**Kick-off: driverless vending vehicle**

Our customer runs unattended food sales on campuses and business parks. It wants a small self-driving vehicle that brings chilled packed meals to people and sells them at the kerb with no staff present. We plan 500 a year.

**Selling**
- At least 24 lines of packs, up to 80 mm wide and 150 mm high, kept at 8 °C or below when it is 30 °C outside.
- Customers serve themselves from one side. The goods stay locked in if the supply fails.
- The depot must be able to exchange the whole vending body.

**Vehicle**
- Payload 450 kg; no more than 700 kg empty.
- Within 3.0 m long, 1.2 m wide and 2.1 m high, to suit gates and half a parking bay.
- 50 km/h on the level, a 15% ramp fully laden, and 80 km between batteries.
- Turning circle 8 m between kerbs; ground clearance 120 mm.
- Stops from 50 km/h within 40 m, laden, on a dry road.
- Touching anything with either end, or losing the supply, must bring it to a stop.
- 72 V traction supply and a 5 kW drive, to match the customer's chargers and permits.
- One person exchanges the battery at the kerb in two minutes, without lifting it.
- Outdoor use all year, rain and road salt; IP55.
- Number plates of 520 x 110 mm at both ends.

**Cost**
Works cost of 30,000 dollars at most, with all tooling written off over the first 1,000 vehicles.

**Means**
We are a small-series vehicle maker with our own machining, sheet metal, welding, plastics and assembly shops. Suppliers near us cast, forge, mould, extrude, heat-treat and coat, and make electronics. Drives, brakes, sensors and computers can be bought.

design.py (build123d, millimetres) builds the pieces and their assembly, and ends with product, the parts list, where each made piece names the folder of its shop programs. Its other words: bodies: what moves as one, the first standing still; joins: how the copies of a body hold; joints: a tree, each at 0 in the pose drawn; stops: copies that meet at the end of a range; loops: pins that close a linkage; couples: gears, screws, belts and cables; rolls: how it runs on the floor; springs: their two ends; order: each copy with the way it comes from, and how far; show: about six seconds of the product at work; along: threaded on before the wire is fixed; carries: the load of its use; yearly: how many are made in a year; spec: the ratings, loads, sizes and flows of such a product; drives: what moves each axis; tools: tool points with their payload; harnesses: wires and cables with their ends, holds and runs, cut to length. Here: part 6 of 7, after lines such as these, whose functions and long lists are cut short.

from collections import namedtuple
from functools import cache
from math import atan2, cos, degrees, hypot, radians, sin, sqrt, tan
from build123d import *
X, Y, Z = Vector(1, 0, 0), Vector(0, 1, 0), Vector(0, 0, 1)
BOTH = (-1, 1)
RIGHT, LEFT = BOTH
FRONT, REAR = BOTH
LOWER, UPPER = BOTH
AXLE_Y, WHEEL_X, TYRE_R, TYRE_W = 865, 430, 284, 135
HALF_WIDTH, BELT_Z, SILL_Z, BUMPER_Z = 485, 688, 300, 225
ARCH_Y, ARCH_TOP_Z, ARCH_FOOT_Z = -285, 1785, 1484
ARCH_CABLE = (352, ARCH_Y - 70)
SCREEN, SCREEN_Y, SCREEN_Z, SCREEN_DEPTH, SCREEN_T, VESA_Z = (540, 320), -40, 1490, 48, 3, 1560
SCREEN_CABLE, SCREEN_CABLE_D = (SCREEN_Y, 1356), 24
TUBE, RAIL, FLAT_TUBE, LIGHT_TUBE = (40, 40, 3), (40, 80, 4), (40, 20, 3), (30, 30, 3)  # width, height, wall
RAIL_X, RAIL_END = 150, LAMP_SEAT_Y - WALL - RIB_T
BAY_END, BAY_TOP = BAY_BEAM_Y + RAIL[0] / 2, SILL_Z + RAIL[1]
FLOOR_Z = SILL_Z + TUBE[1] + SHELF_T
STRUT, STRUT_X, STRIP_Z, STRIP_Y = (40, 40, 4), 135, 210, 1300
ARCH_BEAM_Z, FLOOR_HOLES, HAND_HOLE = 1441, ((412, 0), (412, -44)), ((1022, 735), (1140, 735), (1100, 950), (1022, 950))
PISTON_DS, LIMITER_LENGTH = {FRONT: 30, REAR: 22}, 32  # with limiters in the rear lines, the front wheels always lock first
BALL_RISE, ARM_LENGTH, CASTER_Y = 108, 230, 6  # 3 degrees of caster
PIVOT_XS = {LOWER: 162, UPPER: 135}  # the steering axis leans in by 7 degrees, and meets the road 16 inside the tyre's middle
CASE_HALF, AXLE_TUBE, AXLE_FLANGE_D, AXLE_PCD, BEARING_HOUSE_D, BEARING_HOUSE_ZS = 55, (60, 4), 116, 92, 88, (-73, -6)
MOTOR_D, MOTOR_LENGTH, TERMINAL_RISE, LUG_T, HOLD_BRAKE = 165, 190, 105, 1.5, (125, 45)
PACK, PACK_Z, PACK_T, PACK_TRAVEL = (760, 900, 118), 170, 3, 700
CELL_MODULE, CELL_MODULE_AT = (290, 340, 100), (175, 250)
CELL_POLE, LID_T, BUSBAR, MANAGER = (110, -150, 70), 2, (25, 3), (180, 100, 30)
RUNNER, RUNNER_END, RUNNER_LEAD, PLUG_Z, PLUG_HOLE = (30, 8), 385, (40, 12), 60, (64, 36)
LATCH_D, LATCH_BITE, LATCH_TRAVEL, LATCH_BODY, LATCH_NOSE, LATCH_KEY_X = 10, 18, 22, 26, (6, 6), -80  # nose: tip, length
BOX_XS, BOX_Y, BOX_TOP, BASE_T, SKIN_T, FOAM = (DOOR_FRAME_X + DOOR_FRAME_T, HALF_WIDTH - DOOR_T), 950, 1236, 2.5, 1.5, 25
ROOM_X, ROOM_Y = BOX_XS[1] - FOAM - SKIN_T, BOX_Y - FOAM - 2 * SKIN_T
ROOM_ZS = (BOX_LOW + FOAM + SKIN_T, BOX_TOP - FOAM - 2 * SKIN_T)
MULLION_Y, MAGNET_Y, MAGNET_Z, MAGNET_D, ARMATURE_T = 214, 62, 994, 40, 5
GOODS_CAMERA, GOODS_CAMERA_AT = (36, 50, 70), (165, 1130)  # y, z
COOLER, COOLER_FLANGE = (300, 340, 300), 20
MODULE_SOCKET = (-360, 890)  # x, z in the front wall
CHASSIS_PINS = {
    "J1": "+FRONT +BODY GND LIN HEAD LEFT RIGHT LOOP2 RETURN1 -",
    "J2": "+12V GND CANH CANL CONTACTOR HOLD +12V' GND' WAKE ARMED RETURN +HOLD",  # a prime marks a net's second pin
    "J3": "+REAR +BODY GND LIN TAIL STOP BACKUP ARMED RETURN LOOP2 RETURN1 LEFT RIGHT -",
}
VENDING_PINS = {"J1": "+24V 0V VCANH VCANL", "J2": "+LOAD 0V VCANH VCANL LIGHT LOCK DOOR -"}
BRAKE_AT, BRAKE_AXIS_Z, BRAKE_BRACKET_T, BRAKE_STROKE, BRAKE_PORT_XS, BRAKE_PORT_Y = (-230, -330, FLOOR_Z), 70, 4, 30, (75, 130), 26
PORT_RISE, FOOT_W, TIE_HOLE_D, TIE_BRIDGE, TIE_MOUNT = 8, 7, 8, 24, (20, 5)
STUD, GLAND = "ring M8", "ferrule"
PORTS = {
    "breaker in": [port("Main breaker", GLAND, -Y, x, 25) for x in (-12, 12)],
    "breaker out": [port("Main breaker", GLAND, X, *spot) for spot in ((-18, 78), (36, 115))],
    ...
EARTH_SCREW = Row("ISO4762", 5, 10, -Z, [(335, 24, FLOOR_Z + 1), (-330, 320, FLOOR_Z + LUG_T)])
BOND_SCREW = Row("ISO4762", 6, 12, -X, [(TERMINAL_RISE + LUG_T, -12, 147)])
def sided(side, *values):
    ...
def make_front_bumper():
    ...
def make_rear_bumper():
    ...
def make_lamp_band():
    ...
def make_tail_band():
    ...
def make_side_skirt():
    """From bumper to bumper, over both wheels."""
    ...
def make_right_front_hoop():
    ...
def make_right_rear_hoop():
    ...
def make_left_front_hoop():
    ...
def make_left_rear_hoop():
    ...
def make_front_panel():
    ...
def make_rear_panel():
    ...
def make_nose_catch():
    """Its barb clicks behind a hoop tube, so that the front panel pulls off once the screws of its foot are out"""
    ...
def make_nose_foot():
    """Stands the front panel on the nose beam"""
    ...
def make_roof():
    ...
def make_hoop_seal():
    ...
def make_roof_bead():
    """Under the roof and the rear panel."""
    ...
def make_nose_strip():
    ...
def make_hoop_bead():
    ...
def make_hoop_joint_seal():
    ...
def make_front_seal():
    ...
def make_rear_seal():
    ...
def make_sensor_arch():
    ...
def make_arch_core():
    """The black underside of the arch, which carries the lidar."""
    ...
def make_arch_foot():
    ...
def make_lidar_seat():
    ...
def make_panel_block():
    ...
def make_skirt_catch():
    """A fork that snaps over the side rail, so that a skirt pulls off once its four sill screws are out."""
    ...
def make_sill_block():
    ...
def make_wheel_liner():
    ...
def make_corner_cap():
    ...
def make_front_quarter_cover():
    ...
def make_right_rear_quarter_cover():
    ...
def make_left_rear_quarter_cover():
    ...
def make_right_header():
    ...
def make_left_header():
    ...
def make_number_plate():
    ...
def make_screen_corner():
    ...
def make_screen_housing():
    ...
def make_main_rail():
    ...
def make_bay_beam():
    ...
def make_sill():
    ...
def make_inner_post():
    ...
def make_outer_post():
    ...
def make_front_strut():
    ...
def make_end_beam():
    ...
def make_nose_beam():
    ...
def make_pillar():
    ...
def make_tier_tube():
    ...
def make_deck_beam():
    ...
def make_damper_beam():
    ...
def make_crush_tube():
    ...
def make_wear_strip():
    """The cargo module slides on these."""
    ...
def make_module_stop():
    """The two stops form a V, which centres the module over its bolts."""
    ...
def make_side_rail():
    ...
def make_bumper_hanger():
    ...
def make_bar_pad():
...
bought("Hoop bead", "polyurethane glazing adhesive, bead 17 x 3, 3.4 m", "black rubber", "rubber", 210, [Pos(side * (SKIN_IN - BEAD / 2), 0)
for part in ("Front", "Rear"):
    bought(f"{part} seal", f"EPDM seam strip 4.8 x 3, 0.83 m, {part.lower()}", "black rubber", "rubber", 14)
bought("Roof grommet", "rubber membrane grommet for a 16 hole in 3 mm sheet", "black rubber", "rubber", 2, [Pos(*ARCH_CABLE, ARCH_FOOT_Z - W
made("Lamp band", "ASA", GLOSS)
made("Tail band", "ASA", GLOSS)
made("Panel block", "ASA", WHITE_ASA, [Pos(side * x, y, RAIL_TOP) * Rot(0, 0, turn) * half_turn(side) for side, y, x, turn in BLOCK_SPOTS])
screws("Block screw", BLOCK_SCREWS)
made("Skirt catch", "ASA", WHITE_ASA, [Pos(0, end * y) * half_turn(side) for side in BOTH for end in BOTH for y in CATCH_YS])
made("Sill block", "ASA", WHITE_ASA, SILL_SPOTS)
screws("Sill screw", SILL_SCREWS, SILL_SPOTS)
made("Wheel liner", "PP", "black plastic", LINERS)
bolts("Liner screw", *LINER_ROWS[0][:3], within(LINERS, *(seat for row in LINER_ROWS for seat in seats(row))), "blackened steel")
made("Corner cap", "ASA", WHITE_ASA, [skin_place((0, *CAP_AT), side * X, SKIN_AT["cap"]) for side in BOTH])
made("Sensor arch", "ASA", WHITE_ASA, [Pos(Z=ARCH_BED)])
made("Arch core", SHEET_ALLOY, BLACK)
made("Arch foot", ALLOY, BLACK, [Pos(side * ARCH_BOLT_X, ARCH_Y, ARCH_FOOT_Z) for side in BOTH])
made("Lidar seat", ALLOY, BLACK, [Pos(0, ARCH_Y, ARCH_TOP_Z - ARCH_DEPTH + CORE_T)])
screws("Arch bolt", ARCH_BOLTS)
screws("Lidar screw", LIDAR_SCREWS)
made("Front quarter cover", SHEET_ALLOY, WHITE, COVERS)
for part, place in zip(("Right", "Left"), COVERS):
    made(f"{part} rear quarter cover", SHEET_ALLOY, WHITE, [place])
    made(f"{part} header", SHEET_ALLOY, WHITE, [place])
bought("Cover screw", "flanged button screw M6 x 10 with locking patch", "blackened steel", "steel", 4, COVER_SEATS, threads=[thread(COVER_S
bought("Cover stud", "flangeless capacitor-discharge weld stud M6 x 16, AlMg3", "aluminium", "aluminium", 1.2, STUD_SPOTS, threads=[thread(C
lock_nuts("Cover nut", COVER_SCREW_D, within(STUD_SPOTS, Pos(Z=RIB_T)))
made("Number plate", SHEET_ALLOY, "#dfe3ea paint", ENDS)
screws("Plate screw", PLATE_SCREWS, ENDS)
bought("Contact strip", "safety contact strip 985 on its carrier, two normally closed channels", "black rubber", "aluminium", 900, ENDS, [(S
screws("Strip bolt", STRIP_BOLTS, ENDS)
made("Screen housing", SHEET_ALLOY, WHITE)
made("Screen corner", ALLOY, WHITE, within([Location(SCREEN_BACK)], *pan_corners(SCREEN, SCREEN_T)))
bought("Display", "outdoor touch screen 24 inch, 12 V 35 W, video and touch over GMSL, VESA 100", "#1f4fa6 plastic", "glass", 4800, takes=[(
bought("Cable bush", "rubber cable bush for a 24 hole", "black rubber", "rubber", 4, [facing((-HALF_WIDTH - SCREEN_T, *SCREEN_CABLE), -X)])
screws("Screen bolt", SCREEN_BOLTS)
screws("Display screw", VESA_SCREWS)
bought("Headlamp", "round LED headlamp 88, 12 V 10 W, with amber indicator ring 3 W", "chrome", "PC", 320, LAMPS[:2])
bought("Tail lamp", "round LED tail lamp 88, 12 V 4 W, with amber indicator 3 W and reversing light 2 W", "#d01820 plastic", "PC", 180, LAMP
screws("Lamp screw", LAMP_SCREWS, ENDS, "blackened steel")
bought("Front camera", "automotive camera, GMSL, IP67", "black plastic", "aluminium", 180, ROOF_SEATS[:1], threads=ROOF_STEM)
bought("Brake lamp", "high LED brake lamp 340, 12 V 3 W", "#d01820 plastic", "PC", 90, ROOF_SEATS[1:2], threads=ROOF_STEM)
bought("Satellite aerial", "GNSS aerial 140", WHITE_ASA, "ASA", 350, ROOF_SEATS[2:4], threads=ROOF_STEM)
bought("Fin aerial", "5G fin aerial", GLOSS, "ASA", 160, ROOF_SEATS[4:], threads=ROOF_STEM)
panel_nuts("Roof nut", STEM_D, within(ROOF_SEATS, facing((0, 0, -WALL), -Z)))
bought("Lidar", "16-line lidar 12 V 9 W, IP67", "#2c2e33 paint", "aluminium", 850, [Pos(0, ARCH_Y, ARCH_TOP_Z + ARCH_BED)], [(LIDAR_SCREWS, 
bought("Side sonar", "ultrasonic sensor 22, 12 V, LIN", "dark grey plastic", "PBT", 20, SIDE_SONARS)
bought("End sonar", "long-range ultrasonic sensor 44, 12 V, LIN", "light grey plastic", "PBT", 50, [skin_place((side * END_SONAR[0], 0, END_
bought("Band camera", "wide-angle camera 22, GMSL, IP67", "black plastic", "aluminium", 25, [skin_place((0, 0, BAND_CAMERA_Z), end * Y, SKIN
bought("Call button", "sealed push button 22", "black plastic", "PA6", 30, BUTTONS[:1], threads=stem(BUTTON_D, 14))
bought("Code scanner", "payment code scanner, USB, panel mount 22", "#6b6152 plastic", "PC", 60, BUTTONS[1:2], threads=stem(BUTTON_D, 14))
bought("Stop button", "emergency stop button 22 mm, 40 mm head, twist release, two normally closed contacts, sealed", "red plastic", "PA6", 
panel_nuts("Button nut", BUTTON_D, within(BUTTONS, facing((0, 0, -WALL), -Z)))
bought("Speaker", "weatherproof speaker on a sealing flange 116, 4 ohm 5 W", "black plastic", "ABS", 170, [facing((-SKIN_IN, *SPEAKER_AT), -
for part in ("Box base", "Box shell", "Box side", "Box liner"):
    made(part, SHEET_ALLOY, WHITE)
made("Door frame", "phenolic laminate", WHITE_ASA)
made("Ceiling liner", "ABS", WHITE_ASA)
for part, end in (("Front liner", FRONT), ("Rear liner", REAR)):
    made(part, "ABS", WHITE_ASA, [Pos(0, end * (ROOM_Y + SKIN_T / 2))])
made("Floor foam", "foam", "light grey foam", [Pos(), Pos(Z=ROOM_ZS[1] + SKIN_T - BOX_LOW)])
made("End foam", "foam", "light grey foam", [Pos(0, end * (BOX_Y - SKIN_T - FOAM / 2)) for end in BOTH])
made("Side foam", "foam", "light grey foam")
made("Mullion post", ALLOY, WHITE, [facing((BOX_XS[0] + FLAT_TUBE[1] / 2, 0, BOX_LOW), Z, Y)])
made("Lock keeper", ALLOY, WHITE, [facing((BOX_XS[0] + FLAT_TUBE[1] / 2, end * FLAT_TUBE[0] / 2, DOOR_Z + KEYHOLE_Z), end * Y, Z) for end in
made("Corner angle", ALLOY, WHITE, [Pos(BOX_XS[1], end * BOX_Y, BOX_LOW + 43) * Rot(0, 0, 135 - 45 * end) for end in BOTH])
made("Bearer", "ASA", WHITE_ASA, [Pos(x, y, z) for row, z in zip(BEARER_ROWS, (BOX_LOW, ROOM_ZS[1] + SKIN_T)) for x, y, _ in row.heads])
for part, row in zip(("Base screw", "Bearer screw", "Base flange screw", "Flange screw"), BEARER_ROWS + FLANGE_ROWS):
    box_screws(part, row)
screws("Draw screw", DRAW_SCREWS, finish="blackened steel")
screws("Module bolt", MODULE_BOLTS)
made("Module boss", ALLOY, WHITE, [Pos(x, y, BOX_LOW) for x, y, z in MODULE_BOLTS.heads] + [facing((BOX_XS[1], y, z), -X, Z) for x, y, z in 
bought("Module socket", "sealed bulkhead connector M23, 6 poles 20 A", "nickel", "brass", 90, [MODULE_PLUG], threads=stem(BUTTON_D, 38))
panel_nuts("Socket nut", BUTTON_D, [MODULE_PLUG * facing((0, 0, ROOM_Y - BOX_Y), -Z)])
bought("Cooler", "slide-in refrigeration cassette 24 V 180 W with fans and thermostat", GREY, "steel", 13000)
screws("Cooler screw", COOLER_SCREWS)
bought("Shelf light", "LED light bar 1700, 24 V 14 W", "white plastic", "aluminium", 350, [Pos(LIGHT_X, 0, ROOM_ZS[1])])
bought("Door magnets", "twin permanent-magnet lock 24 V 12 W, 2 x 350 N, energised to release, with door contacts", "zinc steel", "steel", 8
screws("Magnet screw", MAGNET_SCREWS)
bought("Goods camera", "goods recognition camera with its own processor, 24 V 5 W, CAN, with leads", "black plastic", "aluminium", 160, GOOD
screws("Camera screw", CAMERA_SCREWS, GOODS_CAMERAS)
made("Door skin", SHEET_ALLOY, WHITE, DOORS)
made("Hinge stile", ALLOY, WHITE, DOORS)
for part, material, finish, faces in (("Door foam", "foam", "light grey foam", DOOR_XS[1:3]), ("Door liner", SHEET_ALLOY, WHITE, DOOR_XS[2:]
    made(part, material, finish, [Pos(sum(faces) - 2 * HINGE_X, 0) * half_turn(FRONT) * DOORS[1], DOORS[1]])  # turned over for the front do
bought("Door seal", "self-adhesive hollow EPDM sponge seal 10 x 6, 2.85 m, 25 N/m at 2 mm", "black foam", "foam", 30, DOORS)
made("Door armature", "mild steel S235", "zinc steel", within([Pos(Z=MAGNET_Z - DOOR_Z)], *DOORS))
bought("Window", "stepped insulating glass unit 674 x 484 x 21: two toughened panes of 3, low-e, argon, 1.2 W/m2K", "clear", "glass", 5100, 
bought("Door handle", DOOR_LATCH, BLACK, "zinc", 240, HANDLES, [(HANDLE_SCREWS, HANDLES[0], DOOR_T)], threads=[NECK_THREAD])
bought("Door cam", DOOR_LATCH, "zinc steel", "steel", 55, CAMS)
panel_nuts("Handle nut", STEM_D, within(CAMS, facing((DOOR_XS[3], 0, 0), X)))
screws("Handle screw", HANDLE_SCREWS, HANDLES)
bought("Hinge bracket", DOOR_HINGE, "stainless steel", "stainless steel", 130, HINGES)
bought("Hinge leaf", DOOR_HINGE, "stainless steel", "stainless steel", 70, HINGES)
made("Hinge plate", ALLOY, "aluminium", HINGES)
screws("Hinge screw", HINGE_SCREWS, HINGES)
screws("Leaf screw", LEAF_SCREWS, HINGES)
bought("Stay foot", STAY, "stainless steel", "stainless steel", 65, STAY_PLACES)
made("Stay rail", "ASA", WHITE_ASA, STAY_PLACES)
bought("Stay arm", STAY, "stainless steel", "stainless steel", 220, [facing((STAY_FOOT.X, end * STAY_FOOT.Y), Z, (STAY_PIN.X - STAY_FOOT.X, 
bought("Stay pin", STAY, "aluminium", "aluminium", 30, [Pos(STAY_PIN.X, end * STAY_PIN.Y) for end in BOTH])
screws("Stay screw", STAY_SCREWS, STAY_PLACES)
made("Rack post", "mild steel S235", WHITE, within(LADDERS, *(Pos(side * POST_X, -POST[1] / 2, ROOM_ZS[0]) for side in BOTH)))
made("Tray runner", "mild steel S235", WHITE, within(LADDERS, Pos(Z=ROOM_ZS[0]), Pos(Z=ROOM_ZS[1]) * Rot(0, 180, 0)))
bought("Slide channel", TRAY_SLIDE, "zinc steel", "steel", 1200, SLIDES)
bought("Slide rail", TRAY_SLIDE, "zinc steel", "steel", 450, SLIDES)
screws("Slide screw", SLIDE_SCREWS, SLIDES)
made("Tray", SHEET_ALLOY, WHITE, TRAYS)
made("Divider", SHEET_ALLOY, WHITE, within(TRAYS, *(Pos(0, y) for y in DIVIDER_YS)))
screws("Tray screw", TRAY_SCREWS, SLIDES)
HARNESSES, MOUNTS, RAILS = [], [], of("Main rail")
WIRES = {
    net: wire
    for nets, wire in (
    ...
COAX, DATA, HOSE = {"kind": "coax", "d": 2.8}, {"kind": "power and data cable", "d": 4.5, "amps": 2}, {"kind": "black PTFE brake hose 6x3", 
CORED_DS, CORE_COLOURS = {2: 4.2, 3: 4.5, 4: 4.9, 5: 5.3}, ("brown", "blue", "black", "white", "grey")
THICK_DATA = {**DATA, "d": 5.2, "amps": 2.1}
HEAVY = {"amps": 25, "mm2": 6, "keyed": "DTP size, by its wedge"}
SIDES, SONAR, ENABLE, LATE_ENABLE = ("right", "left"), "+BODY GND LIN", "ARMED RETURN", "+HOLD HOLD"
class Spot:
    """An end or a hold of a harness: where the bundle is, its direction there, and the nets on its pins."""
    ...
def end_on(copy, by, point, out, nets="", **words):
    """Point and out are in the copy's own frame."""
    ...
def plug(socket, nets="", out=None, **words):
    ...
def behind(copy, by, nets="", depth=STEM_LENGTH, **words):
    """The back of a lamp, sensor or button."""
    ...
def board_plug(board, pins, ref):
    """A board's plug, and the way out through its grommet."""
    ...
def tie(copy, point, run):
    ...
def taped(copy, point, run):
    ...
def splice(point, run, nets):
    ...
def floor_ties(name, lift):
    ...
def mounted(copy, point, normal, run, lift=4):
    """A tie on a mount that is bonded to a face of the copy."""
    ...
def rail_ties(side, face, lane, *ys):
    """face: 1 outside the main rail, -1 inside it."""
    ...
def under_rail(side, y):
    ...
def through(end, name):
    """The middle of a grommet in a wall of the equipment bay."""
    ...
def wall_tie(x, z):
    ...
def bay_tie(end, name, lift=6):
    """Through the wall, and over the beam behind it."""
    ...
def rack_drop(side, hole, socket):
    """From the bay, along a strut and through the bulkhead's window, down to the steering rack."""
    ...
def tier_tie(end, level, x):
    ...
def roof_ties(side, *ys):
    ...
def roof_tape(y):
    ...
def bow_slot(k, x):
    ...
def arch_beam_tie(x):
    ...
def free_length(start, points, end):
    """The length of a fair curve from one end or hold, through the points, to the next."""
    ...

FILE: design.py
def harness(name, after, *paths, cables=()):
    """Each wire comes from its net's last splice, or else from the end before it; thin ones that share their way are cores of one cable. cables: (kind, from, to)."""
    spots = list(dict.fromkeys(s for path in paths for s in path if isinstance(s, Spot)))
    ends, holds = [s for s in spots if s.nets is not None], [s for s in spots if s.nets is None]
    keys = {s: f"{letter}{k}" for letter, group in (("x", ends), ("t", holds)) for k, s in enumerate(group, 1)}
    runs, wires, feeders, ways = [], [], {}, {}
    nets = {net for end in ends for net in end.nets}
    cover = "orange sleeve" if nets & {"+72V", "-72V", "U", "V", "W", "+TAP1", "+PRECHARGE"} else "tape" if len(nets) > 1 else None
    for start, *rest in paths:
        via, points = [keys[start]], []
        for s in rest:
            if isinstance(s, Spot):
                via, start, points = [*via, free_length(start, points, s), *points, keys[s]], s, []
            else:
                points.append(list(s))
        runs.append({"via": via, "cover": cover} if cover else via)
    cables = [{**kind, "from": keys[a], "to": keys[b]} for kind, a, b in cables]
    for end, pin, net in ((end, pin, net) for end in ends for pin, net in enumerate(end.nets, 1)):
        feeder, its_pin = feeders.get(net, (None, 0))
        if feeder and net in WIRES:
            gauge, amps = WIRES[net]
            ways.setdefault((keys[feeder], keys[end]), []).append((net.rstrip("'"), its_pin, pin, gauge, min(amps, 0.1) if end.nets == SONAR.split() else amps))
        elif feeder and net.endswith("CANH"):
            cores = [[end.nets[pin - 1 + k], str(its_pin + k), str(pin + k), colour, 0.05] for k, colour in enumerate(("yellow", "green"))]
            cables.append({"kind": "2x0.35 twisted pair cable", "d": 3.6, "from": keys[feeder], "to": keys[end], "cores": cores})
        if not feeder or feeder.is_plug or not end.is_plug:
            feeders[net] = (end, pin)
    for (a, b), leads in ways.items():
        thin = [lead for lead in leads if lead[3].startswith(("0.35", "0.5"))]
        if len(thin) > 1:
            cores = [[net, str(its_pin), str(pin), colour, amps] for (net, its_pin, pin, gauge, amps), colour in zip(thin, CORE_COLOURS)]
            cables.append({"kind": f"{len(thin)}x0.5 thin-wall cable", "d": CORED_DS[len(thin)], "from": a, "to": b, "cores": cores})
        wires += [[lead[0], f"{a}.{lead[1]}", f"{b}.{lead[2]}", *lead[3:]] for lead in leads if len(thin) == 1 or lead not in thin]
    listed = {title: {keys[s]: s.words for s in group} for title, group in (("ends", ends), ("holds", holds))}
    HARNESSES.append({"name": name, "after": after, **listed, "runs": runs, "wires": wires, "cables": cables})


def one_cable(name, after, kind, path):
    harness(name, after, path, cables=[(kind, path[0], path[-1])])


def pack_wiring():
    after, inside = of("Pole bolt")[-1], PACK[0] / 2 - PACK_T - 10
    plus, minus = (end_on(f"Cell module-{n}", STUD, (side * CELL_POLE[0], *CELL_POLE[1:]), -Y, net) for n, side, net in ((4, 1, "+72V"), (3, -1, "-72V")))
    harness("Pack plus", after, [plus, end_on("Pack plug-1", GLAND, (inside, 18, PLUG_Z), -X, "+72V")])
    harness("Pack minus", after, [minus, (235, -35, 235), plug(PORTS["manager"][0], "-72V", X)])
    harness("Pack return", after, [plug(PORTS["manager"][1], "-72V", X), end_on("Pack plug-1", GLAND, (inside, -18, PLUG_Z), -X, "-72V")])
    bus = "CANH CANL WAKE GND"
    harness("Pack bus", after, [end_on("Battery manager-1", "Micro-Fit 2x2", (MANAGER[0] / 2, 30, 12), X, bus), taped("Pack tray-1", (230, 10, PACK_Z + 6), X), end_on("Pack plug-1", "lead", (inside, 0, PLUG_Z - 16), -X, bus)])
    for k, socket in enumerate(PORTS["cell taps"], 1):
        taps = end_on(f"Cell module-{k}", socket.by, (0, -CELL_MODULE[1] / 2, 55), -Y)
        one_cable(f"Cell taps {k}", after, {"kind": "9x0.14 cable", "d": 4.5}, [plug(socket, keyed="by colour"), (taps.point.X * 0.6, socket.at.Y * 1.5, 255), taps])


def power_wiring():
    after, poles = "Latch pin-2", ("+72V", "-72V")
    ties, rising = floor_ties("battery", 10), Spot((*FLOOR_HOLES[0], FLOOR_Z - 30), Z)
    leads = [[end_on("Pack socket-1", "lead", (RUNNER_END + 30, y, PACK_Z + PLUG_Z + 25), Z, net), rising] for y, net in zip((14, -14), poles)]
    tails = [[ties[-1], plug(p, net)] for p, net in zip(PORTS["breaker in"], poles)]
    harness("Battery cables", after, *leads, [rising, (*FLOOR_HOLES[0], FLOOR_Z + 5), (380, 60, 420), *ties], *tails)
    harness("Contactor feed", after, [plug(PORTS["breaker out"][0], "+72V"), plug(PORTS["contactor"][0], "+72V", -X)])
    harness("Controller plus", after, [plug(PORTS["contactor"][1], "+72V", Y), plug(PORTS["controller in"][0], "+72V", -Y)])
    harness("Controller minus", after, [plug(PORTS["breaker out"][1], "-72V"), (-200, 180, 458), plug(PORTS["controller in"][1], "-72V", -Y)])
    tap, inlet = (plug(p, "+PRECHARGE", keyed="by its wedge") for p in PORTS["precharge"])
    harness("Precharge", after, [tap, (-285, 205, 455), mounted("Equipment floor-1", (-290, 255, FLOOR_Z), Z, Y), inlet])
    for k, net in enumerate("UVW"):
        start, end = plug(PORTS["phases"][k], net), end_on("Motor stator-1", "lead", (TERMINAL_RISE - 12, -32, 135 - 30 * k), -Y, net)
        harness(f"Phase {net}", after, [start, *bay_tie(REAR, net, 8), (start.point.X - 45, 760, 470), end])
    resolver = end_on("Motor stator-1", "lead", (TERMINAL_RISE - 12, -32, 158), -Y)
    one_cable("Resolver", after, DATA, [plug(PORTS["resolver"]), (-295, 370, 385), *bay_tie(REAR, "resolver"), (-225, 760, 470), resolver])
    (fork,) = floor_ties("converters", 5)
    inlets = [[fork, plug(p, f"+TAP{k} -TAP{k}")] for k, p in enumerate(PORTS["converters in"], 1)]
    harness("Converter feeds", after, [plug(PORTS["breaker taps"], "+TAP1 -TAP1 +TAP2 -TAP2", keyed="by its wedge"), (-190, 105, 465), fork], *inlets)
    (middle,) = floor_ties("standby", 6)
    standby = [plug(PORTS["battery switch"][1], "+BAT", X), (-240, 215, 515), (-170, 20, 470)], [plug(PORTS["standby"][1], "-BAT", X), (-180, -90, 440)]
    for k, net in enumerate(("+BAT", "-BAT")):
        harness(f"Converter {net}", after, [plug(PORTS["12 V out"][k], net, -Y), plug(PORTS["fuse box in"][k], net, Y)])
        standby[k].extend([middle, plug(PORTS["fuse box in"][k + 2], net, -X)])
    harness("Standby cables", after, *standby)
    harness("Switch feed", after, [plug(PORTS["standby"][0], "+STANDBY", Y), plug(PORTS["battery switch"][0], "+STANDBY", -Y)])
    harness("Earth strap", after, [plug(PORTS["earth"], "EARTH", X), end_on("Equipment floor-1", "ring M5", (*EARTH_SCREW.heads[0][:2], FLOOR_Z), -X, "EARTH")])
    frame_lug = end_on("Equipment floor-1", "ring M5", (*EARTH_SCREW.heads[1][:2], FLOOR_Z), Y, "BOND")
    motor_lug = end_on("Motor stator-1", "ring M6", (TERMINAL_RISE, *BOND_SCREW.heads[0][1:]), -Y, "BOND")
    harness("Axle bond", after, [frame_lug, *bay_tie(REAR, "bond", 7), (-250, 620, 440), (-208, 760, 505), motor_lug])
    trunk = [*floor_ties("steering", 6), *rack_drop(LEFT, "steering", PORTS["rack"][0])]
    tails = [[plug(PORTS[name][k], net), hold] for name, hold in (("steering fuse", trunk[0]), ("rack", trunk[-1])) for k, net in enumerate(("+STEER", "-STEER"))]
    harness("Steering feed", after, *tails, trunk)
    feed = "+FEED -FEED"
    brake, computer = (plug(PORTS["fused"][k], feed, **HEAVY) for k in (0, 2))
    harness("Brake feed", after, [brake, (40, -50, 400), (0, -140, 410), *floor_ties("brake", 5), (-375, -215, 410), plug(PORTS["pusher"][0], feed, **HEAVY)])
    along_rail = [*rail_ties(LEFT, 1, 1, -280), through(FRONT, "computer"), *rail_ties(LEFT, 1, 1, -560, -760, -940)]
    harness("Computer feed", after, [computer, *along_rail, (215, -1030, 640), (170, -1055, 688), plug(PORTS["computer in"], feed, **HEAVY)])

def control_wiring():
    start, grommet = board_plug("Chassis board", CHASSIS_PINS, "J2")
    first, front, middle, rear, outer = floor_ties("control", 6)
    bus = "CANH CANL"
    star = splice((20, -285, 356), X, f"{bus} {ENABLE} {LATE_ENABLE} GND")
    pack = end_on("Pack socket-1", "lead", (RUNNER_END + 30, -32, PACK_Z + PLUG_Z + 25), Z, f"{bus} WAKE GND")
    to_computer = [(-350, -1065, 645), (-280, -1050, 610), *rail_ties(RIGHT, 1, 1, -930, -640), through(FRONT, "computer bus"), (-195, -430, 530), wall_tie(-195, 450), (-175, -436, 375)]
    to_axle = [(-190, 240, 545), *rail_ties(RIGHT, 1, 1, 370), through(REAR, "holding brake"), *rail_ties(RIGHT, 1, 1, 620, 900), (-205, 1060, 540), (-230, 1135, 400)]
    holding = end_on("Holding brake-1", "lead", (0, HOLD_BRAKE[0] / 2, MOTOR_LENGTH + 25), Y, LATE_ENABLE)
    harness(
        "Control",
        "Latch pin-2",
        [start, grommet, first, star, (-30, -370, 352), front],
        [plug(PORTS["computer bus"][0], bus, keyed="by its wedge"), *to_computer, front],
        [plug(PORTS["rack bus"], f"{bus} {LATE_ENABLE}"), *rack_drop(RIGHT, "rack bus", PORTS["rack bus"])[::-1], (-50, -360, 380), star],
        [plug(PORTS["pusher"][1], f"{bus} {ENABLE}"), (-350, -440, 410), front],
        [star, middle, (0, -40, 375), (60, 4, 370), plug(PORTS["fused"][1], "+12V GND +12V' GND'", keyed="by its wedge")],
        [middle, (0, -130, 365), (100, -112, 375), outer, (385, -70, 390), (*FLOOR_HOLES[1], FLOOR_Z), pack],
        [middle, (-30, -60, 368), (-30, 48, 380), rear, (-80, 160, 370), plug(PORTS["contactor coil"], "ARMED CONTACTOR")],
        [rear, plug(PORTS["controller bus"], f"{bus} {ENABLE}")],
        [rear, (10, 150, 385), (150, 80, 385), plug(PORTS["24 V enable"], ENABLE, keyed="by its wedge")],
        [rear, *to_axle, holding],
    )
    fork = Spot((-370, -1130, 750), Z)
    module = end_on("Module socket-1", "M23 6", (0, 0, 16), Z, "+24V 0V +COOL -COOL VCANH VCANL")
    in_bay = [(0, 200, 500), under_rail(RIGHT, 170), (-215, 130, 590), *rail_ties(RIGHT, 1, 2, 40, -170, -370), through(FRONT, "module")]
    along_rail = [*in_bay, *rail_ties(RIGHT, 1, 2, -660, -930), (-290, -1100, 615), (-360, -1130, 660)]
    harness("Module feed", "Module bolt-6", [plug(PORTS["24 V out"], "+24V 0V +COOL -COOL"), *along_rail, fork, module], [fork, plug(PORTS["computer bus"][1], "VCANH VCANL", keyed="by its wedge")])


def body_paths(end, supply, lamp_nets, strip_nets, latch_nets):
    """One end's sonars, lamps, contact strip and battery latch. Gives the paths and the hanger ties."""
    n = end + 2
    start, grommet = board_plug("Chassis board", CHASSIS_PINS, f"J{n}")
    beam, lamps = f"Deck beam-{n + 1}", of("Headlamp") if end == FRONT else of("Tail lamp")[::-1]
    middle = splice((105, end * 520, 592), Y, SONAR)
    outer = splice((60, end * 1140, 560), Y, f"{SONAR} {supply} {lamp_nets}")
    riser = [(130, -385, 400), wall_tie(109, 490), (109, -424, 560)] if end == FRONT else [(120, -190, 480), *rail_ties(LEFT, -1, 1, -70, 170, 350)]
    paths = [[start, grommet, *riser, through(end, "body"), middle]]
    flanks = [mounted(beam, (side * 280, end * BAY_END, 670), end * Y, X) for side in BOTH]
    paths += [[middle, (75, end * 570, 625), (60 + side * 55, end * 545, 668), flanks[k], behind(f"Side sonar-{n + 2 + k}", "M8 3", SONAR)] for k, side in enumerate(BOTH)]
    paths += [[middle, *rail_ties(LEFT, -1, 1, *sided(end, 640, 820, 1030)), outer]]
    hangers = [mounted(f"Bumper hanger-{n + k}", (side * RAIL_X, end * (RAIL_END - TUBE[0]), 545), -end * Y, X) for k, side in enumerate(BOTH)]
    for k, (side, hanger) in enumerate(zip(BOTH, hangers)):
        lamp = f"{supply} {lamp_nets} {SIDES[k].upper()}"
        paths += [[outer, hanger, (side * 295, end * 1175, 595), behind(lamps[k], f"Superseal {len(lamp.split())}", lamp)]]
        paths += [[hanger, (side * 325, end * 1205, 480), behind(f"End sonar-{n + k}", "M8 3", SONAR)]]
        paths += [[outer, behind(f"Side sonar-{7 + k}", "M8 3", SONAR)]] * (end == FRONT)
    low = tie(f"Bumper hanger-{n + 1}", (RAIL_X - TUBE[0] / 2 - 3, end * (RAIL_END - TUBE[0] / 2), 380), Z)
    strip = end_on(f"Contact strip-{1 + (end > 0)}", "Superseal 4", (-end * 70, 20 - STRIP_Y, STRIP_Z), Y, strip_nets)
    paths += [[outer, (70, end * 1215, 500), low, (80, end * 1222, 300), (70, end * 1225, 235), strip]]
    down = mounted(of("Bay beam")[end > 0], (-305, end * BAY_END, 360), end * Y, Z)
    paths += [[flanks[0], (-320, end * 515, 600), down, end_on(f"Latch body-{1 + (end > 0)}", "lead", (24, 0, LATCH_BODY / 2), X, latch_nets)]]
    return paths, hangers


def body_wiring():
    after = "Arch bolt-4"
    paths, hangers = body_paths(FRONT, "+FRONT", "HEAD", "+BODY LOOP1 GND RETURN1", "LOOP1 LOOP2")
    for k, side in enumerate(BOTH):
        paths += [[hangers[k], (side * 350, -1130, 610), behind(f"Side sonar-{k + 1}", "M8 3", SONAR)]]
        paths += [[hangers[k], (side * 225, -1190, 470), behind(f"Side sonar-{k + 9}", "M8 3", SONAR)]]
    harness("Front body", after, *paths)
    paths, hangers = body_paths(REAR, "+REAR", "TAIL BACKUP", "LOOP3 LOOP4 RETURN1 RETURN2", "LOOP2 LOOP3")
    low, high = tier_tie(REAR, 0, 300), tier_tie(REAR, 1, 200)
    paths += [[hangers[1], (270, 1110, 660), low, behind("Stop button-1", "Superseal 4", "LOOP4 ARMED RETURN2 RETURN", 40, after="@stop cover")]]
    harness("Rear body", after, *paths, [low, high, behind("Brake lamp-1", "M8 3", "+REAR STOP")])


def sensor_wiring():
    after = "Arch bolt-4"
    front, rear, roof = (plug(p, keyed="by colour") for p in PORTS["cameras"])
    under = under_rail(LEFT, -1130)
    cameras, fork = [behind(copy, "SMA") for copy in of("Band camera")], Spot((150, -1130, 685), X)
    to_rear = [(100, -1080, 590), *rail_ties(LEFT, -1, 2, -930, -660), through(FRONT, "camera"), *rail_ties(LEFT, -1, 2, -370, -120, 105, 370)]
    to_rear += [through(REAR, "camera"), *rail_ties(LEFT, -1, 2, 660, 890, 1130)]
    paths = [front, fork, (215, -1130, 625), under, (30, -1170, 620), cameras[0]], [rear, fork], [under, *to_rear, cameras[1]]
    harness("Band cameras", after, *paths, cables=[(COAX, front, cameras[0]), (COAX, rear, cameras[1])])

    lidar, *sockets = (plug(p, keyed="by its coding", fitted_in_place=True) for p in PORTS["front data"])
    fork, low, high = Spot((260, -1070, 760), (1, 0, 1)), tier_tie(FRONT, 0, 360), tier_tie(FRONT, 1, 360)
    camera, router, text = behind("Front camera-1", "SMA"), plug(PORTS["router"]), plug(PORTS["text"])
    paths = [[socket, fork] for socket in sockets] + [[roof, fork, low, high, (200, -985, 1340), (30, -990, 1382), camera]]
    paths += [[low, (300, -1030, 985), router], [low, (290, -1025, 1030), text]]
    harness("Front units", after, *paths, cables=[(COAX, roof, camera), (DATA, sockets[0], router), (THICK_DATA, sockets[1], text)])

    riser = [(310, -1080, 750), *(tier_tie(FRONT, level, 390) for level in (0, 1)), (370, -1000, 1290), *roof_ties(LEFT, -810), bow_slot(0, 315), *roof_ties(LEFT, -560)]
    in_arch = [(360, -400, 1415), (*ARCH_CABLE, 1455), (*ARCH_CABLE, ARCH_FOOT_Z), (324, -345, 1540), (250, -320, 1640), (150, -295, 1738), (85, ARCH_Y, 1765), (25, ARCH_Y, 1763)]
    one_cable("Lidar cable", after, DATA, [lidar, *riser, *in_arch, end_on("Lidar-1", "lead", (-10, 0, 0), -Z)])

    sockets, high = [plug(p, keyed="by colour") for p in PORTS["aerials"]], tier_tie(FRONT, 1, -150)
    aerials, ties = [behind(copy, "SMA") for copy in each("Satellite aerial", "Fin aerial")], roof_ties(RIGHT, -60, 320, 540)
    paths = [[socket, high] for socket in sockets] + [[high, (-110, -1005, 1280), aerials[0]], [ties[1], (-200, 450, 1425), aerials[2]]]
    paths += [[high, (-145, -960, 1325), bow_slot(0, -160), roof_tape(-540), arch_beam_tie(-240), ties[0], bow_slot(1, -315), *ties[1:], bow_slot(2, -280), (-80, 870, 1390), aerials[1]]]
    harness("Aerials", after, *paths, cables=[(COAX, *pair) for pair in zip(sockets, aerials)])

    video, usb, sound, supply = (plug(p, nets, keyed="by its wedge") for p, nets in zip(PORTS["sales data"], ("", "", "SOUND1 SOUND2 CALL1 CALL2", "+SCREEN -SCREEN")))
    fork, low, high = Spot((-415, -1090, 800), Z), tier_tie(FRONT, 0, -415), tier_tie(FRONT, 1, -375)
    display, inlet = (end_on("Display-1", by, (12 - HALF_WIDTH - SCREEN_DEPTH, SCREEN_Y + y, SCREEN_CABLE[1]), X, nets) for by, y, nets in (("SMA", 7, ""), ("M8 3", -4, "+SCREEN -SCREEN")))
    last = Spot((-440, *SCREEN_CABLE), X)
    scanner, over = behind("Code scanner-1", "M12 4", depth=22), (-370, -980, 1280)
    paths = [[video, fork, low, high, (-365, -1000, 1290), *roof_ties(RIGHT, -810), bow_slot(0, -315), *roof_ties(RIGHT, -540), arch_beam_tie(-320), last, display], [usb, fork], [sound, fork, behind("Speaker-1", "lead", "SOUND1 SOUND2", 30)]]
    paths += [[supply, fork], [last, inlet], [high, over, scanner], [high, over, behind("Call button-1", "Superseal 2", "CALL1 CALL2", 22)]]
    harness("Sales front", "Display screw-4", *paths, cables=[(COAX, video, display), (DATA, usb, scanner)])


def module_wiring():
    after, floor, post = "Socket nut-1", ROOM_ZS[0] + 4, BOX_XS[0] + FLAT_TUBE[1] + 4
    start, grommet = board_plug("Vending board", VENDING_PINS, "J1")
    socket, lane = behind("Module socket-1", "solder", "+24V 0V +COOL -COOL VCANH VCANL", 38), MODULE_SOCKET[0]
    under_tray = [taped("Front liner-1", (lane, 4 - ROOM_Y, 790), Z), *(taped("Box liner-1", (lane, y, floor), Y) for y in range(-850, -250, 145))]
    cooler = end_on("Cooler-1", "Deutsch 2", (ROOM_X - COOLER[0], -130, floor + 30), -X, "+COOL -COOL", after="Cooler screw-6")
    harness(
        "Module",
        after,
        [socket, (lane, -884, MODULE_SOCKET[1] - 32), *under_tray, taped("Box liner-1", (-310, -130, floor), (1, 1, 0)), grommet, start],
        [under_tray[-1], (-310, -190, floor), *(taped("Box liner-1", (x, -175, floor), X) for x in (-200, -75, 50)), cooler],
    )
    start, grommet = board_plug("Vending board", VENDING_PINS, "J2")
    bus = "+LOAD 0V VCANH VCANL"
    low, high = (taped("Mullion post-1", (post, 0, z), Z) for z in (790, 1085))
    magnets = end_on("Door magnets-1", "Deutsch 4", (BOX_XS[0] + 13, -MAGNET_Y, MAGNET_Z + 42), Z, "+LOAD LOCK DOOR")
    cameras = [end_on(copy, "lead", (GOODS_CAMERA[0] / 2, -GOODS_CAMERA[1] / 2, 20 * end), -Y, bus) for end, copy in zip(BOTH, of("Goods camera"))]
    harness(
        "Doorway",
        after,
        [start, grommet, taped("Box liner-1", (-350, 0, floor), X), low, splice((post + 6, 0, 880), Z, bus), (post + 10, 0, MAGNET_Z), high],
        [high, (post - 4, -32, 1120), magnets],
        [high, end_on("Shelf light-1", "lead", (-12, 0, -3), -X, "+LOAD LIGHT")],
        *([high, camera] for camera in cameras),
    )


def brake_hoses():
    """Two circuits, split diagonally."""
    for k, (end, side) in enumerate((end, side) for end in BOTH for side in BOTH):
        caliper, hole = end_on(each("Caliper", "Rear caliper")[k], "fitting", (-side * 50, 98, -32), -side * X), through(end, f"{SIDES[k % 2]} hose")
        if end == FRONT:
            outlet = end_on("Master cylinder-1", "fitting", (BRAKE_PORT_XS[side != end], -BRAKE_PORT_Y, BRAKE_AXIS_Z), -Y)
            leg = tie(f"Wishbone leg-{5 + 3 * k}", (side * (PIVOT_XS[UPPER] + 55), CASTER_Y - 933, 407), (side * 3, 1, 0))
            kingpin = tie(*sockets(k + 3), at(BALLS[k + 2], 0, 0, -20), (side * 3, 4, 0))
            path = [hole, *rail_ties(side, -1, 0, -670, -800), (side * 100, -925, 480), leg, kingpin]
        else:
            outlet, lane = end_on(of("Pressure limiter")[side != end], "fitting", (0, 0, LIMITER_LENGTH), Z), 105 if side == LEFT else -185
            post = mounted(f"Inner post-{k + 1}", (side * RAIL_X - TUBE[0] / 2, BAY_END - TIE_MOUNT[0] / 2, hole[2]), -X, Y)
            tube = mounted(f"Axle tube-{k - 1}", (lane + side * 45, AXLE_Y, TYRE_R + AXLE_TUBE[0] / 2), Z, X)
            path = [*rail_ties(side, -side, 0, -40, 240), hole, post, (lane, 660, 470), (lane, 810, 350), tube, (side * 285, 850, 375), (side * 360, 900, 410)]
        one_cable(f"Brake hose {k + 1}", "Floor grommet-2", HOSE, [outlet, *path, caliper])


for wiring in (brake_hoses, power_wiring, control_wiring, body_wiring, sensor_wiring, module_wiring, pack_wiring):
    wiring()
bought("Tie mount", "adhesive tie mount 20 x 20", "black plastic", "PA6", 1, [place for copy, place in MOUNTS])

def placed(name, piece):
    return [place * piece for place in PLACES[name]]


if __name__ == "__main__":
    assembly = Compound(children=[
        *placed("Main rail", make_main_rail()),  # Main rail
        *placed("Bay beam", make_bay_beam()),  # Bay beam
        *placed("Sill", make_sill()),  # Sill
        *placed("Inner post", make_inner_post()),  # Inner post
        *placed("Outer post", make_outer_post()),  # Outer post
        *placed("Side rail", make_side_rail()),  # Side rail
        *placed("Deck beam", make_deck_beam()),  # Deck beam
        *placed("Damper beam", make_damper_beam()),  # Damper beam
        *placed("Crush tube", make_crush_tube()),  # Crush tube
        *placed("Module stop", make_module_stop()),  # Module stop
        *placed("Wear strip", make_wear_strip()),  # Wear strip
        *placed("Nose beam", make_nose_beam()),  # Nose beam
        *placed("End beam", make_end_beam()),  # End beam
        *placed("Front strut", make_front_strut()),  # Front strut
        *placed("Bulkhead", make_bulkhead()),  # Bulkhead
        *placed("Strut gusset", make_strut_gusset()),  # Strut gusset
        *placed("Link gusset", make_link_gusset()),  # Link gusset
        *placed("Damper tab", make_damper_tab()),  # Damper tab
        *placed("Lower link bracket", make_lower_link_bracket()),  # Lower link bracket
        *placed("Upper link bracket", make_upper_link_bracket()),  # Upper link bracket
        *placed("Panhard hanger", make_panhard_hanger()),  # Panhard hanger
        *placed("Bumper hanger", make_bumper_hanger()),  # Bumper hanger
        *placed("Bar pad", make_bar_pad()),  # Bar pad
        *placed("Bumper beam", make_bumper_beam()),  # Bumper beam
        *placed("Liner stay", make_liner_stay()),  # Liner stay
        *placed("Liner pad", make_liner_pad()),  # Liner pad
        *placed("Sill lug", make_sill_lug()),  # Sill lug
        *placed("Lamp carrier", make_lamp_carrier()),  # Lamp carrier
        *placed("Front partition", make_front_partition()),  # Front partition
        *placed("Rear partition", make_rear_partition()),  # Rear partition
        *placed("Bay end plate", make_bay_end_plate()),  # Bay end plate
        *placed("Equipment floor", make_equipment_floor()),  # Equipment floor
        *placed("Front bay wall", make_front_bay_wall()),  # Front bay wall
        *placed("Rear bay wall", make_rear_bay_wall()),  # Rear bay wall
        *placed("Pillar", make_pillar()),  # Pillar
        *placed("Tier tube", make_tier_tube()),  # Tier tube
        *placed("Computer shelf", make_computer_shelf()),  # Computer shelf
        *placed("Router shelf", make_router_shelf()),  # Router shelf
        *placed("Hoop tube", make_hoop_tube()),  # Hoop tube
        *placed("Side frame", make_side_frame()),  # Side frame
        *placed("Left side frame", make_left_side_frame()),  # Left side frame
        *placed("Roof bow", make_roof_bow()),  # Roof bow
        *placed("Arch beam", make_arch_beam()),  # Arch beam
        *placed("Arch spacer", make_arch_spacer()),  # Arch spacer
        *placed("Pivot tube", make_pivot_tube()),  # Pivot tube
        *placed("Wishbone leg", make_wishbone_leg()),  # Wishbone leg
        *placed("Apex block", make_apex_block()),  # Apex block
        *placed("Wishbone tab", make_wishbone_tab()),  # Wishbone tab
        *placed("Pivot bush", make_pivot_bush()),  # Pivot bush
        *placed("Pivot sleeve", make_pivot_sleeve()),  # Pivot sleeve
        *placed("Pivot shim", make_pivot_shim()),  # Pivot shim
        *placed("Pivot spacer", make_pivot_spacer()),  # Pivot spacer
        *placed("Pivot bolt", FASTENERS["Pivot bolt"]()),  # Pivot bolt
        *placed("Knuckle", make_knuckle()),  # Knuckle
        *placed("Knuckle lug", make_knuckle_lug()),  # Knuckle lug
        *placed("Knuckle rib", make_knuckle_rib()),  # Knuckle rib
        *placed("Steering arm", make_steering_arm()),  # Steering arm
        *placed("Stub axle", make_stub_axle()),  # Stub axle
        *placed("Stub sleeve", make_stub_sleeve()),  # Stub sleeve
        *placed("Tie rod", make_tie_rod()),  # Tie rod
        *placed("Trailing link", make_trailing_link()),  # Trailing link
        *placed("Panhard rod", make_panhard_rod()),  # Panhard rod
        *placed("Ball socket", make_ball_socket()),  # Ball socket
        *placed("Left hand socket", make_left_hand_socket()),  # Left hand socket
        *placed("Ball stud", make_ball_stud()),  # Ball stud
        *placed("Stud seat", make_stud_seat()),  # Stud seat
        *placed("Ball nut", make_ball_nut()),  # Ball nut
        *placed("Front roll bar", make_front_roll_bar()),  # Front roll bar
        *placed("Rear roll bar", make_rear_roll_bar()),  # Rear roll bar
        *placed("Bar bearing", make_bar_bearing()),  # Bar bearing
        *placed("Bar bolt", FASTENERS["Bar bolt"]()),  # Bar bolt
        *placed("Drop link", make_drop_link()),  # Drop link
        *placed("Drop link head", make_drop_link_head()),  # Drop link head
        *placed("Drop link stud", make_drop_link_stud()),  # Drop link stud
        *placed("Damper body", make_damper_body()),  # Damper body
        *placed("Rear damper body", make_rear_damper_body()),  # Rear damper body
        *placed("Damper rod", make_damper_rod()),  # Damper rod
        *placed("Spring seat", make_spring_seat()),  # Spring seat
        *placed("Damper ball", make_damper_ball()),  # Damper ball
        *placed("Road spring", make_road_spring()),  # Road spring
        *placed("Damper bolt", FASTENERS["Damper bolt"]()),  # Damper bolt
        *placed("Damper nut", FASTENERS["Damper nut"]()),  # Damper nut
        *placed("Rack housing", make_rack_housing()),  # Rack housing
        *placed("Rack bar", make_rack_bar()),  # Rack bar
        *placed("Steering pinion", make_steering_pinion()),  # Steering pinion
        *placed("Rack bolt", FASTENERS["Rack bolt"]()),  # Rack bolt
        *placed("Gear case", make_gear_case()),  # Gear case
        *placed("Differential", make_differential()),  # Differential
        *placed("Side gear", make_side_gear()),  # Side gear
        *placed("Countershaft", make_countershaft()),  # Countershaft
        *placed("Motor stator", make_motor_stator()),  # Motor stator
        *placed("Motor rotor", make_motor_rotor()),  # Motor rotor
        *placed("Holding brake", make_holding_brake()),  # Holding brake
        *placed("Axle tube", make_axle_tube()),  # Axle tube
        *placed("Axle flange", make_axle_flange()),  # Axle flange
        *placed("Bearing housing", make_bearing_housing()),  # Bearing housing
        *placed("Caliper plate", make_caliper_plate()),  # Caliper plate
        *placed("Axle plate", make_axle_plate()),  # Axle plate
        *placed("Outer axle plate", make_outer_axle_plate()),  # Outer axle plate
        *placed("Link block", make_link_block()),  # Link block
        *placed("Panhard lug", make_panhard_lug()),  # Panhard lug
        *placed("Axle bolt", FASTENERS["Axle bolt"]()),  # Axle bolt
        *placed("Bond screw", FASTENERS["Bond screw"]()),  # Bond screw
        *placed("Half shaft", make_half_shaft()),  # Half shaft
        *placed("Key", make_key()),  # Key
        *placed("Front bearing inner", make_front_bearing_inner()),  # Front bearing inner
        *placed("Rear bearing inner", make_rear_bearing_inner()),  # Rear bearing inner
        *placed("Front bearing outer", make_front_bearing_outer()),  # Front bearing outer
        *placed("Rear bearing outer", make_rear_bearing_outer()),  # Rear bearing outer
        *placed("Circlip", make_circlip()),  # Circlip
        *placed("Rear circlip", make_rear_circlip()),  # Rear circlip
        *placed("Thrust washer", make_thrust_washer()),  # Thrust washer
        *placed("Front hub", make_front_hub()),  # Front hub
        *placed("Rear hub", make_rear_hub()),  # Rear hub
        *placed("Hub nut", make_hub_nut()),  # Hub nut
        *placed("Brake disc", make_brake_disc()),  # Brake disc
        *placed("Caliper", make_caliper()),  # Caliper
        *placed("Rear caliper", make_rear_caliper()),  # Rear caliper
        *placed("Caliper bolt", FASTENERS["Caliper bolt"]()),  # Caliper bolt
        *placed("Wheel", make_wheel()),  # Wheel
        *placed("Tyre", make_tyre()),  # Tyre
        *placed("Tyre valve", make_tyre_valve()),  # Tyre valve
        *placed("Valve nut", FASTENERS["Valve nut"]()),  # Valve nut
        *placed("Wheel bolt", FASTENERS["Wheel bolt"]()),  # Wheel bolt
        *placed("Brake bracket", make_brake_bracket()),  # Brake bracket
        *placed("Brake pusher", make_brake_pusher()),  # Brake pusher
        *placed("Brake rod", make_brake_rod()),  # Brake rod
        *placed("Master cylinder", make_master_cylinder()),  # Master cylinder
        *placed("Pressure limiter", make_pressure_limiter()),  # Pressure limiter
        *placed("Brake piston", make_brake_piston()),  # Brake piston
        *placed("Brake bolt", FASTENERS["Brake bolt"]()),  # Brake bolt
        *placed("Brake foot screw", FASTENERS["Brake foot screw"]()),  # Brake foot screw
        *placed("Pack tray", make_pack_tray()),  # Pack tray
        *placed("Pack corner", make_pack_corner()),  # Pack corner
        *placed("Pack ledge", make_pack_ledge()),  # Pack ledge
        *placed("Pack end ledge", make_pack_end_ledge()),  # Pack end ledge
        *placed("Pack rib", make_pack_rib()),  # Pack rib
        *placed("Pack gasket", make_pack_gasket()),  # Pack gasket
        *placed("Pack lid", make_pack_lid()),  # Pack lid
        *placed("Pack runner", make_pack_runner()),  # Pack runner
        *placed("Pack buffer", make_pack_buffer()),  # Pack buffer
        *placed("Pack vent", make_pack_vent()),  # Pack vent
        *placed("Vent nut", FASTENERS["Vent nut"]()),  # Vent nut
        *placed("Pack handle", make_pack_handle()),  # Pack handle
        *placed("Cell module", make_cell_module()),  # Cell module
        *placed("Busbar", make_busbar()),  # Busbar
        *placed("Pack fuse", make_pack_fuse()),  # Pack fuse
        *placed("Battery manager", make_battery_manager()),  # Battery manager
        *placed("Pack plug", make_pack_plug()),  # Pack plug
        *placed("Pack socket", make_pack_socket()),  # Pack socket
        *placed("Roller track", make_roller_track()),  # Roller track
        *placed("Latch body", make_latch_body()),  # Latch body
        *placed("Latch pin", make_latch_pin()),  # Latch pin
        *placed("Latch nut", FASTENERS["Latch nut"]()),  # Latch nut
        *placed("Lid screw", FASTENERS["Lid screw"]()),  # Lid screw
        *placed("Cell bolt", FASTENERS["Cell bolt"]()),  # Cell bolt
        *placed("Manager screw", FASTENERS["Manager screw"]()),  # Manager screw
        *placed("Pole bolt", FASTENERS["Pole bolt"]()),  # Pole bolt
        *placed("Pull screw", FASTENERS["Pull screw"]()),  # Pull screw
        *placed("Plug screw", FASTENERS["Plug screw"]()),  # Plug screw
        *placed("Socket screw", FASTENERS["Socket screw"]()),  # Socket screw
        *placed("Track bolt", FASTENERS["Track bolt"]()),  # Track bolt
        *placed("Motor controller", make_motor_controller()),  # Motor controller
        *placed("Main breaker", make_main_breaker()),  # Main breaker
        *placed("Contactor", make_contactor()),  # Contactor
        *placed("Converter 12 V", make_converter_12_v()),  # Converter 12 V
        *placed("Converter 24 V", make_converter_24_v()),  # Converter 24 V
        *placed("Fuse box", make_fuse_box()),  # Fuse box
        *placed("Standby battery", make_standby_battery()),  # Standby battery
        *placed("Battery switch", make_battery_switch()),  # Battery switch
        *placed("Computer", make_computer()),  # Computer
        *placed("Router", make_router()),  # Router
        *placed("Text panel", make_text_panel()),  # Text panel
        *placed("Unit screw", FASTENERS["Unit screw"]()),  # Unit screw
        *placed("Earth screw", FASTENERS["Earth screw"]()),  # Earth screw
        *placed("Cabinet", make_cabinet()),  # Cabinet
        *placed("Cabinet corner", make_cabinet_corner()),  # Cabinet corner
        *placed("Cabinet ledge", make_cabinet_ledge()),  # Cabinet ledge
        *placed("Cabinet gasket", make_cabinet_gasket()),  # Cabinet gasket
        *placed("Cabinet lid", make_cabinet_lid()),  # Cabinet lid
        *placed("Grommet", make_grommet()),  # Grommet
        *placed("Wall grommet", make_wall_grommet()),  # Wall grommet
        *placed("Floor grommet", make_floor_grommet()),  # Floor grommet
        *placed("Stud boot", make_stud_boot()),  # Stud boot
        *placed("Standoff", make_standoff()),  # Standoff
        *placed("Chassis board", make_chassis_board()),  # Chassis board
        *placed("Vending board", make_vending_board()),  # Vending board
        *placed("Cabinet screw", FASTENERS["Cabinet screw"]()),  # Cabinet screw
        *placed("Cabinet lid screw", FASTENERS["Cabinet lid screw"]()),  # Cabinet lid screw
        *placed("Board screw", FASTENERS["Board screw"]()),  # Board screw
        *placed("Front bumper", make_front_bumper()),  # Front bumper
        *placed("Rear bumper", make_rear_bumper()),  # Rear bumper
        *placed("Side skirt", make_side_skirt()),  # Side skirt
        *placed("Right front hoop", make_right_front_hoop()),  # Right front hoop
        *placed("Right rear hoop", make_right_rear_hoop()),  # Right rear hoop
        *placed("Left front hoop", make_left_front_hoop()),  # Left front hoop
        *placed("Left rear hoop", make_left_rear_hoop()),  # Left rear hoop
        *placed("Front panel", make_front_panel()),  # Front panel
        *placed("Nose catch", make_nose_catch()),  # Nose catch
        *placed("Nose foot", make_nose_foot()),  # Nose foot
        *placed("Foot screw", FASTENERS["Foot screw"]()),  # Foot screw
        *placed("Nose strip", make_nose_strip()),  # Nose strip
        *placed("Rear panel", make_rear_panel()),  # Rear panel
        *placed("Roof", make_roof()),  # Roof
        *placed("Hoop seal", make_hoop_seal()),  # Hoop seal
        *placed("Hoop joint seal", make_hoop_joint_seal()),  # Hoop joint seal
        *placed("Roof bead", make_roof_bead()),  # Roof bead
        *placed("Hoop bead", make_hoop_bead()),  # Hoop bead
        *placed("Front seal", make_front_seal()),  # Front seal
        *placed("Rear seal", make_rear_seal()),  # Rear seal
        *placed("Roof grommet", make_roof_grommet()),  # Roof grommet
        *placed("Lamp band", make_lamp_band()),  # Lamp band
        *placed("Tail band", make_tail_band()),  # Tail band
        *placed("Panel block", make_panel_block()),  # Panel block
        *placed("Block screw", FASTENERS["Block screw"]()),  # Block screw
        *placed("Skirt catch", make_skirt_catch()),  # Skirt catch
        *placed("Sill block", make_sill_block()),  # Sill block
        *placed("Sill screw", FASTENERS["Sill screw"]()),  # Sill screw
        *placed("Wheel liner", make_wheel_liner()),  # Wheel liner
        *placed("Liner screw", FASTENERS["Liner screw"]()),  # Liner screw
        *placed("Corner cap", make_corner_cap()),  # Corner cap
        *placed("Sensor arch", make_sensor_arch()),  # Sensor arch
        *placed("Arch core", make_arch_core()),  # Arch core
        *placed("Arch foot", make_arch_foot()),  # Arch foot
        *placed("Lidar seat", make_lidar_seat()),  # Lidar seat
        *placed("Arch bolt", FASTENERS["Arch bolt"]()),  # Arch bolt
        *placed("Lidar screw", FASTENERS["Lidar screw"]()),  # Lidar screw
        *placed("Front quarter cover", make_front_quarter_cover()),  # Front quarter cover
        *placed("Right rear quarter cover", make_right_rear_quarter_cover()),  # Right rear quarter cover
        *placed("Right header", make_right_header()),  # Right header
        *placed("Left rear quarter cover", make_left_rear_quarter_cover()),  # Left rear quarter cover
        *placed("Left header", make_left_header()),  # Left header
        *placed("Cover screw", make_cover_screw()),  # Cover screw
        *placed("Cover stud", make_cover_stud()),  # Cover stud
        *placed("Cover nut", FASTENERS["Cover nut"]()),  # Cover nut
        *placed("Number plate", make_number_plate()),  # Number plate
        *placed("Plate screw", FASTENERS["Plate screw"]()),  # Plate screw
        *placed("Contact strip", make_contact_strip()),  # Contact strip
        *placed("Strip bolt", FASTENERS["Strip bolt"]()),  # Strip bolt
        *placed("Screen housing", make_screen_housing()),  # Screen housing
        *placed("Screen corner", make_screen_corner()),  # Screen corner
        *placed("Display", make_display()),  # Display
        *placed("Cable bush", make_cable_bush()),  # Cable bush
        *placed("Screen bolt", FASTENERS["Screen bolt"]()),  # Screen bolt
        *placed("Display screw", FASTENERS["Display screw"]()),  # Display screw
        *placed("Headlamp", make_headlamp()),  # Headlamp
        *placed("Tail lamp", make_tail_lamp()),  # Tail lamp
        *placed("Lamp screw", FASTENERS["Lamp screw"]()),  # Lamp screw
        *placed("Front camera", make_front_camera()),  # Front camera
        *placed("Brake lamp", make_brake_lamp()),  # Brake lamp
        *placed("Satellite aerial", make_satellite_aerial()),  # Satellite aerial
        *placed("Fin aerial", make_fin_aerial()),  # Fin aerial
        *placed("Roof nut", FASTENERS["Roof nut"]()),  # Roof nut
        *placed("Lidar", make_lidar()),  # Lidar
        *placed("Side sonar", make_side_sonar()),  # Side sonar
        *placed("End sonar", make_end_sonar()),  # End sonar
        *placed("Band camera", make_band_camera()),  # Band camera
        *placed("Call button", make_call_button()),  # Call button
        *placed("Code scanner", make_code_scanner()),  # Code scanner
        *placed("Stop button", make_stop_button()),  # Stop button
        *placed("Button nut", FASTENERS["Button nut"]()),  # Button nut
        *placed("Speaker", make_speaker()),  # Speaker
        *placed("Box base", make_box_base()),  # Box base
        *placed("Box shell", make_box_shell()),  # Box shell
        *placed("Box side", make_box_side()),  # Box side
        *placed("Box liner", make_box_liner()),  # Box liner
        *placed("Ceiling liner", make_ceiling_liner()),  # Ceiling liner
        *placed("Door frame", make_door_frame()),  # Door frame
        *placed("Front liner", make_front_liner()),  # Front liner
        *placed("Rear liner", make_rear_liner()),  # Rear liner
        *placed("Floor foam", make_floor_foam()),  # Floor foam
        *placed("End foam", make_end_foam()),  # End foam
        *placed("Side foam", make_side_foam()),  # Side foam
        *placed("Mullion post", make_mullion_post()),  # Mullion post
        *placed("Lock keeper", make_lock_keeper()),  # Lock keeper
        *placed("Corner angle", make_corner_angle()),  # Corner angle
        *placed("Bearer", make_bearer()),  # Bearer
        *placed("Bearer screw", FASTENERS["Bearer screw"]()),  # Bearer screw
        *placed("Flange screw", FASTENERS["Flange screw"]()),  # Flange screw
        *placed("Base screw", FASTENERS["Base screw"]()),  # Base screw
        *placed("Base flange screw", FASTENERS["Base flange screw"]()),  # Base flange screw
        *placed("Draw screw", FASTENERS["Draw screw"]()),  # Draw screw
        *placed("Module bolt", FASTENERS["Module bolt"]()),  # Module bolt
        *placed("Module boss", make_module_boss()),  # Module boss
        *placed("Module socket", make_module_socket()),  # Module socket
        *placed("Socket nut", FASTENERS["Socket nut"]()),  # Socket nut
        *placed("Cooler", make_cooler()),  # Cooler
        *placed("Cooler screw", FASTENERS["Cooler screw"]()),  # Cooler screw
        *placed("Shelf light", make_shelf_light()),  # Shelf light
        *placed("Door magnets", make_door_magnets()),  # Door magnets
        *placed("Magnet screw", FASTENERS["Magnet screw"]()),  # Magnet screw
        *placed("Goods camera", make_goods_camera()),  # Goods camera
        *placed("Camera screw", FASTENERS["Camera screw"]()),  # Camera screw
        *placed("Door skin", make_door_skin()),  # Door skin
        *placed("Hinge stile", make_hinge_stile()),  # Hinge stile
        *placed("Door foam", make_door_foam()),  # Door foam
        *placed("Door liner", make_door_liner()),  # Door liner
        *placed("Door seal", make_door_seal()),  # Door seal
        *placed("Door armature", make_door_armature()),  # Door armature
        *placed("Window", make_window()),  # Window
        *placed("Door handle", make_door_handle()),  # Door handle
        *placed("Door cam", make_door_cam()),  # Door cam
        *placed("Handle nut", FASTENERS["Handle nut"]()),  # Handle nut
        *placed("Handle screw", FASTENERS["Handle screw"]()),  # Handle screw
        *placed("Hinge bracket", make_hinge_bracket()),  # Hinge bracket
        *placed("Hinge leaf", make_hinge_leaf()),  # Hinge leaf
        *placed("Hinge plate", make_hinge_plate()),  # Hinge plate
        *placed("Hinge screw", FASTENERS["Hinge screw"]()),  # Hinge screw
        *placed("Leaf screw", FASTENERS["Leaf screw"]()),  # Leaf screw
        *placed("Stay foot", make_stay_foot()),  # Stay foot
        *placed("Stay rail", make_stay_rail()),  # Stay rail
        *placed("Stay arm", make_stay_arm()),  # Stay arm
        *placed("Stay pin", make_stay_pin()),  # Stay pin
        *placed("Stay screw", FASTENERS["Stay screw"]()),  # Stay screw
        *placed("Rack post", make_rack_post()),  # Rack post
        *placed("Tray runner", make_tray_runner()),  # Tray runner
        *placed("Slide channel", make_slide_channel()),  # Slide channel
        *placed("Slide rail", make_slide_rail()),  # Slide rail
        *placed("Slide screw", FASTENERS["Slide screw"]()),  # Slide screw
        *placed("Tray", make_tray()),  # Tray
        *placed("Divider", make_divider()),  # Divider
        *placed("Tray screw", FASTENERS["Tray screw"]()),  # Tray screw
        *placed("Tie mount", make_tie_mount()),  # Tie mount
    ])


# ======== What moves
def joint(body, kind, on, place, axis, copies, **words):
    BODIES[body] = copies
    JOINTS.append({"name": body, "type": kind, "on": on, "moves": body, "at": at(place), "axis": list(axis), **words})


def link_copies(k):
    """The tube and the two sockets of the k-th link."""
    return [each("Tie rod", "Trailing link", "Panhard rod")[k], *sockets(5 + 2 * k, 6 + 2 * k)]


def mounts_on(*hosts):
    return [mount for mount, (host, place) in zip(of("Tie mount"), MOUNTS) if host.startswith(hosts)]


def studs(*numbers):
    return of("Ball stud", *numbers) + of("Ball nut", *numbers) + stud_seats(*numbers)
